Installers who fix framed solar modules to pitched roofs need a mounting rail. Two parallel rails carry each row of modules. The frames lie across the rails and are held by clamps, and the rails sit on height-adjustable roof brackets. The clamps, brackets and slot fittings already exist, so the rail must fit them.

The rail lies outdoors in sun, rain and snow, and bonds the module frames to earth through the clamps. Installers buy rail by the metre and compare prices, so it must be a cheap product.

Supply it as a 250 mm length. The same section must serve 3,600 mm stock lengths, laid unbroken over three or more brackets.

| Item | Target or limit |
| --- | --- |
| Volume | 100,000 lengths a year |
| Height | At most 50 mm |
| Mass | At most 1.3 kg/m |
| Snow load at one clamp | 5.4 kN (test load) with brackets 800 mm apart; 2.8 kN with brackets 1,600 mm apart |
| Wind uplift at one clamp | 2.4 kN at either spacing |
| Roof pitch | Up to 30° |
| Clamp screw | M8 at 15 Nm, with no lasting spread of the rail |
| Bonding | Electrical contact through the clamps; at least 50 mm² of conductor |
| Clamp anchor, depths from the frame's seat | Opening 12 mm; lips 3.7 mm deep; 15.4 mm wide below them to 8 mm deep; screw tip needs 12 mm at the centre |
| Bracket jaws | Grip a foot 49 mm wide with edges 1.7 mm high and upper faces rising inwards at 30°; above it, 42 mm free between jaws up to 15 mm from the sole |
| Fitting in the underside | Opening 14.5 mm with edges 1.7 mm high; lip faces rising outwards at 35°; 19.9 mm wide inside; 7.5 mm deep |

---

### What bends the rail

The worst case is one loaded clamp near the middle of a span. For a rail unbroken over three brackets, the largest moment is about 0.21 × load × span:

- 5.4 kN on 800 mm: 907 Nm
- 2.8 kN on 1,600 mm: 941 Nm
- 2.4 kN uplift on 1,600 mm: 806 Nm

The lighter snow load on the longer span therefore sets the section. A 3,600 mm length just covers three brackets at that spacing, with 200 mm over at each end. Past an end bracket the moment is load × overhang, and 5.4 kN on 200 mm would give 1,080 Nm. At 800 mm spacing, a fully loaded clamp must therefore sit within 168 mm of the end bracket to stay at 907 Nm.

A 30° roof adds a second load. Of 2.8 kN, about 1.4 kN acts down the slope at the top of the rail, some 45 mm above the jaws. That is a twist of 63 Nm, and it also bends the rail sideways with up to 0.21 × 1.4 kN × 1,600 mm = 470 Nm.

### Steel strip or an aluminium section

Roll-formed galvanised steel is the obvious cheap rival. At 1.3 kg/m it has only 166 mm² of metal. A section of this kind has a section modulus of about 0.25 × area × height, so even at the full 50 mm height it reaches about 2,080 mm³. The stress is then 941,000 / 2,080 = 450 MPa, and common structural strip yields at about 350 MPa.

Aluminium allows 2.9 times the area for the same mass. An extruded section can also put thick metal in the lips and feet and thin metal elsewhere, and form all three interfaces in one piece.

### Closed chambers against twist

A section open underneath would need a simpler die. With the same walls, its torsion constant is only about 570 mm⁴. If the rail alone takes the twist, 32 Nm goes to each side over 800 mm, and the angle is 32,000 × 800 / (26,000 × 570) = 1.7 rad. The rail would roll far out of line.

Closing the walls into a ring round about 1,500 mm² gives 4 × 1,500² / 105 = 86,000 mm⁴, where 105 is the sum of wall length over thickness. The same twist is then under 1°.

One chamber would be enough for that, and would save 96 g/m. I still put a 1.4 mm web on the centre plane, from the channel floor to the roof of the bottom slot. The frames press close to the channel walls, and the web lets the floor and the slot roof share that load with the lands. The mass limit just has room for it.

### Height and where the metal goes

The rail is 49 mm high. The top lands are 2 mm thick at the channel and 2.5 mm at the sides, the soles are 2 mm, and the side walls are nominally 2.1 mm. The channel walls, channel floor, web and slot roof are 1.4 mm, because they lie nearer the middle of the section or carry less of the bending.

This gives 478 mm² of metal and a second moment of 145,300 mm⁴. With the furthest fibre 25.2 mm from the neutral axis, the section modulus is 5,760 mm³, and with the load square to the roof the highest stress is 941,000 / 5,760 = 163 MPa.

The 30° roof sets this size. At 44 mm high with 1.8 mm side walls, the rail would weigh only 1.15 kg/m and carry the load square to the roof at 200 MPa. With the down-slope load and the module weight added, though, it would reach about 282 MPa, against the alloy's 240 MPa. The deeper section and thicker walls bring that to 237 MPa. They add 140 g/m, and every metre sold pays for it. The last millimetre below the 50 mm limit is left for the height tolerance.

### The alloy

6063-T6 extrudes more easily, but its guaranteed proof strength of about 170 MPa is below the 237 MPa needed on a 30° roof. 6061-T6 gives 240 MPa. It stays bare, since anodising or paint would insulate the clamp contacts.

### The clamp channel

The opening, lips and inner width follow the anchor, which leaves an undercut of 1.7 mm a side. The upper edges of the opening have a 1 mm radius to lead the anchor in.

The anchor needs depth at the centre for the screw tip, but less at the walls. A floor that falls to the centre at 20° suits this: the walls stay straight to about 8.9 mm deep, and the centre is 13.4 mm deep. The point of the V has a 1.5 mm radius to ease the notch above the web.

Each lip has a low bead beside the opening that stands 0.2 mm above the land. The frames touch these beads first, close to the channel walls.

### Foot, sides and underside

The foot follows the jaws. Its 30° faces turn the jaws' sideways grip into a downward pull that seats the soles.

A straight body 44 mm wide would foul the jaws by 1 mm a side. The side walls therefore step in by 1.4 mm between 21.5 and 17.5 mm above the sole, with 8 mm radii, and then taper to a neck of about 39.6 mm. At 15 mm height the body is 40.9 mm wide, which leaves about 0.6 mm to each jaw. Keeping the full 44 mm above the step keeps metal in the lands.

The bottom slot follows its fitting. Its sides lean inwards at 25°, and a groove 0.4 mm deep runs along its roof.

### Extruding it

At 100,000 lengths a year, a porthole die with two mandrels forms the whole section in one pass. The profile is then quenched, stretched, sawn square, brushed at the ends and aged to T6. There is no machining.

The process asks for four things:

- **One constant section.** There are no holes or end features.
- **Even walls.** Apart from the lips and the foot flanges, they run from 1.4 to 2.5 mm, a ratio of 1.8, which helps against bow in the quench.
- **Rounded corners.** The smallest radius is 0.5 mm.
- **Sturdy die tongues.** Slot area over opening squared should stay under 3. The top channel has 174 / 12² = 1.2 and the bottom slot 129 / 14.5² = 0.6.

Section tolerances follow EN 755-9.

### Bought parts and fitting on the roof

The rail has no bought parts and needs no factory assembly. On the roof:

1. Fix and level the brackets at the spacing for the snow load.
2. Seat the rails with the channel upward, and align them.
3. Join the rails, then tighten the bracket jaws.
4. Connect the earthing.
5. Lay the modules and tighten their clamps.

### Check against the brief

| Target | Verdict |
| --- | --- |
| 100,000 a year | Met: one extrusion, cut to length; 25 km or about 32 tonnes a year is a small order for one press |
| Height 50 mm | Met: 49 mm over the beads |
| Mass 1.3 kg/m | Met at nominal size: 478 mm² × 0.0027 g/mm³ = 1.29 kg/m, or 323 g for 250 mm; the limit allows only 481 mm², so walls at the thick end of their tolerance would exceed it; this stays open until the section is lightened or the buyer agrees a weight tolerance |
| Snow | Met in span bending with the load square to the roof: 157 MPa at 800 mm and 163 MPa at 1,600 mm, against 240 MPa; the clamp's local pressure adds to this and is to be tested |
| Uplift | Met in span bending: 140 MPa at 1,600 mm, against 240 MPa; the grip of anchor and jaws is to be tested |
| 30° pitch | Not shown with wall tolerances. At nominal size, with the full snow load and the module weight acting vertically, span bending gives 237 MPa at 1,600 mm and 223 MPa at 800 mm, against 240 MPa; the margin is only 1%, so the outer walls must be strengthened, and the clamp's local pressure adds to this and is to be tested |
| 15 Nm on the clamp | To be tested |
| Bonding | Conductor met: 478 mm²; contact through the clamps is to be tested |
| Clamp, jaw and slot sizes | Met at nominal size: channel 12 mm open, 15.4 mm wide to 8.9 mm deep and 13.4 mm deep at the centre; foot 49 mm, with a 40.9 mm body in the jaws' 42 mm; slot 14.5 mm open, 19.9 mm wide and 7.5 mm deep; play after tolerances is to be tested |
| Weather | To be tested: bare alloy, with open ends but no drain holes |
| Low cost | Not costed: needs an extruder's price per metre to set against rival rails |

The weak spots are these:

- **Steep roofs and long spans.** Two 30 kg modules add about 0.15 kN at a clamp. On a 30° roof, 2.95 kN gives 858 Nm square to the roof and 496 Nm sideways, where the second moment is about 122,500 mm⁴. At the tips of the foot that is 858,000 × 23.6 / 145,300 + 496,000 × 24.1 / 122,500 = 237 MPa, with no load factor. At 800 mm, 5.55 kN gives 223 MPa. The 3 MPa left at 1,600 mm is for nominal walls, and walls at the thin end of their tolerance can use it up: 0.03 mm off 2.1 mm, and the rest in proportion, is enough. Dropping the web would free 96 g/m, part of it for thicker lands, sides and feet; whether they then bear the clamp's pressure has to be worked out before release. The buyer must also say whether the 2.8 kN needs a load factor. With 2.8 kN square to the roof, sag at 1,600 mm is estimated at 17 mm.
- **Clamp tightening.** 15 Nm on an M8 screw pulls with about 15 / (0.2 × 0.008) = 9.4 kN. With an anchor 30 mm long, I estimate 160 MPa at the lip root, and the surface of its 0.5 mm fillet may yield. The anchor already exists, so its real length must go into this sum, and any lasting spread must be cured with thicker lands and channel walls. It needs a torque and pull test.
- **Thin inner walls.** 1.4 mm is thin for a two-chamber section in 6061. I accept a harder extrusion to save metal, and the weld seams need regular testing.

design.py (build123d, millimetres) builds the pieces and their assembly, and ends with product, the parts list, where each made piece names the folder of its shop programs. Its other words: bodies: what moves as one, the first standing still; order: each copy with the way it comes from, and how far; stands: false if it is held, hung or bolted down; mounted: what a wall, door or bench holds; part_of: the larger machine; carries: the load of its use; yearly: how many are made in a year; spec: the ratings, loads, sizes and flows of such a product; tools: tool points with their payload.

FILE: design.py
"""Twin-chamber mounting rail for PV modules: one bare aluminium extrusion, sawn square."""
from math import cos, radians, tan

from build123d import *


MATERIAL = "aluminium 6061-T6"
DENSITY = 0.0027  # g/mm3
LENGTH = 250  # a short cut of the 3600 stock length
HEIGHT = 49
WIDTH = 44

# Walls; the lands thicken from the channel toward the sides
LAND_INNER = 2
LAND_OUTER = 2.5
SOLE = 2
SIDE_WALL = 2.1
INNER_WALL = 1.4

# The sides step in at mid-height, then taper to the waist above the feet
STEP_TOP = 21.5
STEP_BOTTOM = 17.5
STEP_IN = 1.4
WAIST = 39.5

# Dovetail foot for the roof bracket's jaws (the system's own sizes, tolerances to EN 755-9)
FOOT_WIDTH = 49
TIP_HEIGHT = 1.7
WEDGE_ANGLE = 30

# Top channel for the click anchors of the module clamps; each lip carries a low bead
CHANNEL_OPENING = 12
CHANNEL_WIDTH = 15.4
CHANNEL_DEPTH = 13.5
FLOOR_ANGLE = 20
LIP = 3.7
BEAD_WIDTH = 2
BEAD_HEIGHT = 0.2
BEAD_RAMP = 0.6

# Bottom slot with wedge lips, and a V groove along the middle of its roof
SLOT_OPENING = 14.5
SLOT_WIDTH = 20.2
SLOT_DEPTH = 7.5
SLOT_LEAN = 25
SLOT_LIP_ANGLE = 35
GROOVE_WIDTH = 2
GROOVE_DEPTH = 0.4

# Radii
R_EDGE = 0.5
R_TIP = 1
R_CORNER = 1.5
R_BEND = 2.5
R_STEP = 8


def slope(angle):
    return tan(radians(angle))


LAND_Z = HEIGHT - BEAD_HEIGHT
FLOOR_Z = HEIGHT - CHANNEL_DEPTH
WAIST_Z = TIP_HEIGHT + (FOOT_WIDTH - WAIST) / 2 * slope(WEDGE_ANGLE)
SLOT_ROOT_Z = TIP_HEIGHT + (SLOT_WIDTH - SLOT_OPENING) / 2 * slope(SLOT_LIP_ANGLE)


def mirrored(corners):
    """The corners (x, z, radius) on the other side of the centre plane."""
    return [(-x, z, radius) for x, z, radius in reversed(corners) if x]


def outline():
    """Corners (x, z, radius) round the outside of the section."""
    slot = [
        (0, SLOT_DEPTH + GROOVE_DEPTH, R_EDGE),
        (GROOVE_WIDTH / 2, SLOT_DEPTH, R_EDGE),
        (SLOT_WIDTH / 2 - (SLOT_DEPTH - SLOT_ROOT_Z) * slope(SLOT_LEAN), SLOT_DEPTH, R_CORNER),
        (SLOT_WIDTH / 2, SLOT_ROOT_Z, R_EDGE),
        (SLOT_OPENING / 2, TIP_HEIGHT, R_TIP),
        (SLOT_OPENING / 2, 0, R_TIP),
    ]
    foot = [
        (FOOT_WIDTH / 2, 0, R_TIP),
        (FOOT_WIDTH / 2, TIP_HEIGHT, R_TIP),
        (WAIST / 2, WAIST_Z, R_TIP),
    ]
    side = [
        (WIDTH / 2 - STEP_IN, STEP_BOTTOM, R_STEP),
        (WIDTH / 2, STEP_TOP, R_STEP),
        (WIDTH / 2, LAND_Z, R_CORNER),
    ]
    lip = [
        (CHANNEL_OPENING / 2 + BEAD_WIDTH + BEAD_RAMP, LAND_Z, R_TIP),
        (CHANNEL_OPENING / 2 + BEAD_WIDTH, HEIGHT, R_TIP),
        (CHANNEL_OPENING / 2, HEIGHT, R_TIP),
        (CHANNEL_OPENING / 2, HEIGHT - LIP, R_EDGE),
    ]
    channel = [
        (CHANNEL_WIDTH / 2, HEIGHT - LIP, R_EDGE),
        (CHANNEL_WIDTH / 2, FLOOR_Z + CHANNEL_WIDTH / 2 * slope(FLOOR_ANGLE), R_BEND),
        (0, FLOOR_Z, R_CORNER),
    ]
    half = slot + foot + side + lip + channel
    return half + mirrored(half)


def chambers():
    """Corners (x, z, radius) of the two closed chambers, one on each side of the web."""
    web_x = INNER_WALL / 2
    side_x = WIDTH / 2 - SIDE_WALL
    channel_x = CHANNEL_WIDTH / 2 + INNER_WALL
    slot_x = SLOT_WIDTH / 2 + INNER_WALL / cos(radians(SLOT_LEAN))
    roof_z = SLOT_DEPTH + INNER_WALL
    vee_z = FLOOR_Z - INNER_WALL / cos(radians(FLOOR_ANGLE))
    taper = ((WIDTH - WAIST) / 2 - STEP_IN) / (STEP_BOTTOM - WAIST_Z)
    chamber = [
        (web_x, roof_z, R_CORNER),
        (slot_x - (roof_z - SLOT_ROOT_Z) * slope(SLOT_LEAN), roof_z, R_CORNER + INNER_WALL),
        (slot_x + (SLOT_ROOT_Z - SOLE) * slope(SLOT_LEAN), SOLE, R_CORNER),
        (WAIST / 2 - SIDE_WALL - (WAIST_Z - SOLE) * taper, SOLE, R_CORNER),
        (side_x - STEP_IN, STEP_BOTTOM, R_STEP + SIDE_WALL),
        (side_x, STEP_TOP, R_STEP - SIDE_WALL),
        (side_x, LAND_Z - LAND_OUTER, R_BEND),
        (channel_x, LAND_Z - LAND_INNER, R_CORNER),
        (channel_x, vee_z + channel_x * slope(FLOOR_ANGLE), R_BEND + INNER_WALL),
        (web_x, vee_z + web_x * slope(FLOOR_ANGLE), R_CORNER),
    ]
    return [chamber, mirrored(chamber)]


def rounded(corners):
    """A polygon with each corner filleted to its own radius."""
    with BuildSketch() as shape:
        Polygon(*[(x, z) for x, z, _ in corners], align=None)
        for x, z, radius in corners:
            fillet(shape.vertices().sort_by_distance((x, z, 0))[0], radius)
    return shape.sketch


def make_rail():
    with BuildPart() as rail:
        with BuildSketch(Plane.XZ):
            add(rounded(outline()))
            for chamber in chambers():
                add(rounded(chamber), mode=Mode.SUBTRACT)
        extrude(amount=LENGTH, dir=(0, 1, 0))
    return rail.part


if __name__ == "__main__":
    rail = make_rail()
    assembly = Compound(children=[
        Location((0, 0, 0)) * rail,  # Rail-1
    ])

# Newtons at one mid clamp
SNOW = 5400  # a quarter each of two 2 m2 modules at their 5400 Pa test load (IEC 61215: 1.5 x the design load)
MODERATE_SNOW = 2800  # the same area under 0.8 x a ground snow load of 3.5 kN/m2
UPLIFT = 2400  # the same area at 2400 Pa, shared by the two lips
LIP_X = (CHANNEL_OPENING + CHANNEL_WIDTH) / 4

# Bracket spacing by snow load. Each rail runs unbroken over three brackets or more
# A clamp at the worst place bends it by 0.21 x load x span; section modulus 5760 mm3, proof strength 240 MPa
RAFTER_PITCH = 800
SPANS = [
    {"span": RAFTER_PITCH, "snow": SNOW, "uplift": UPLIFT},  # every rafter: 157 MPa, or 223 on a 30 degree roof
    {"span": 2 * RAFTER_PITCH, "snow": MODERATE_SNOW, "uplift": UPLIFT},  # every second rafter: 163 MPa, or 237
]

product = {
    "name": "PV module mounting rail",
    "yearly": 100000,
    "pieces": {"Rail": {"folder": "rail", "material": MATERIAL, "finish": "aluminium"}},
    "bodies": {"rail": ["Rail-1"]},
    "order": [{"put": ["Rail-1"]}],
    "part_of": "PV roof mounting system",
    "stands": False,
    "mounted": ["Rail-1"],  # on a roof only its foot is held, by brackets spaced as in SPANS
    "carries": [{"on": ["Rail-1"], "newtons": SNOW}],
    "spec": {
        "size": [FOOT_WIDTH, LENGTH, HEIGHT],
        "grams": round(make_rail().volume * DENSITY),
        "spans": SPANS,
        "mates": [
            ["Rail-1", f"click channel {CHANNEL_OPENING}", [0, LENGTH / 2, HEIGHT], [0, 0, 1]],
            ["Rail-1", f"dovetail {FOOT_WIDTH}", [0, LENGTH / 2, 0], [0, 0, -1]],
            ["Rail-1", f"bottom slot {SLOT_OPENING}", [0, LENGTH / 2, 0], [0, 0, -1]],
        ],
        # The jaws belong to the roof brackets
        "swap": {"pull": [0, 0, 1], "grip": "Rail-1", "release": "bracket jaws", "live": False, "tools": True},
        "loads": [{"on": "Rail-1", "newtons": UPLIFT / 2, "way": [0, 0, 1], "at": [x, LENGTH / 2, HEIGHT - LIP]}
                  for x in (-LIP_X, LIP_X)],
    },
}
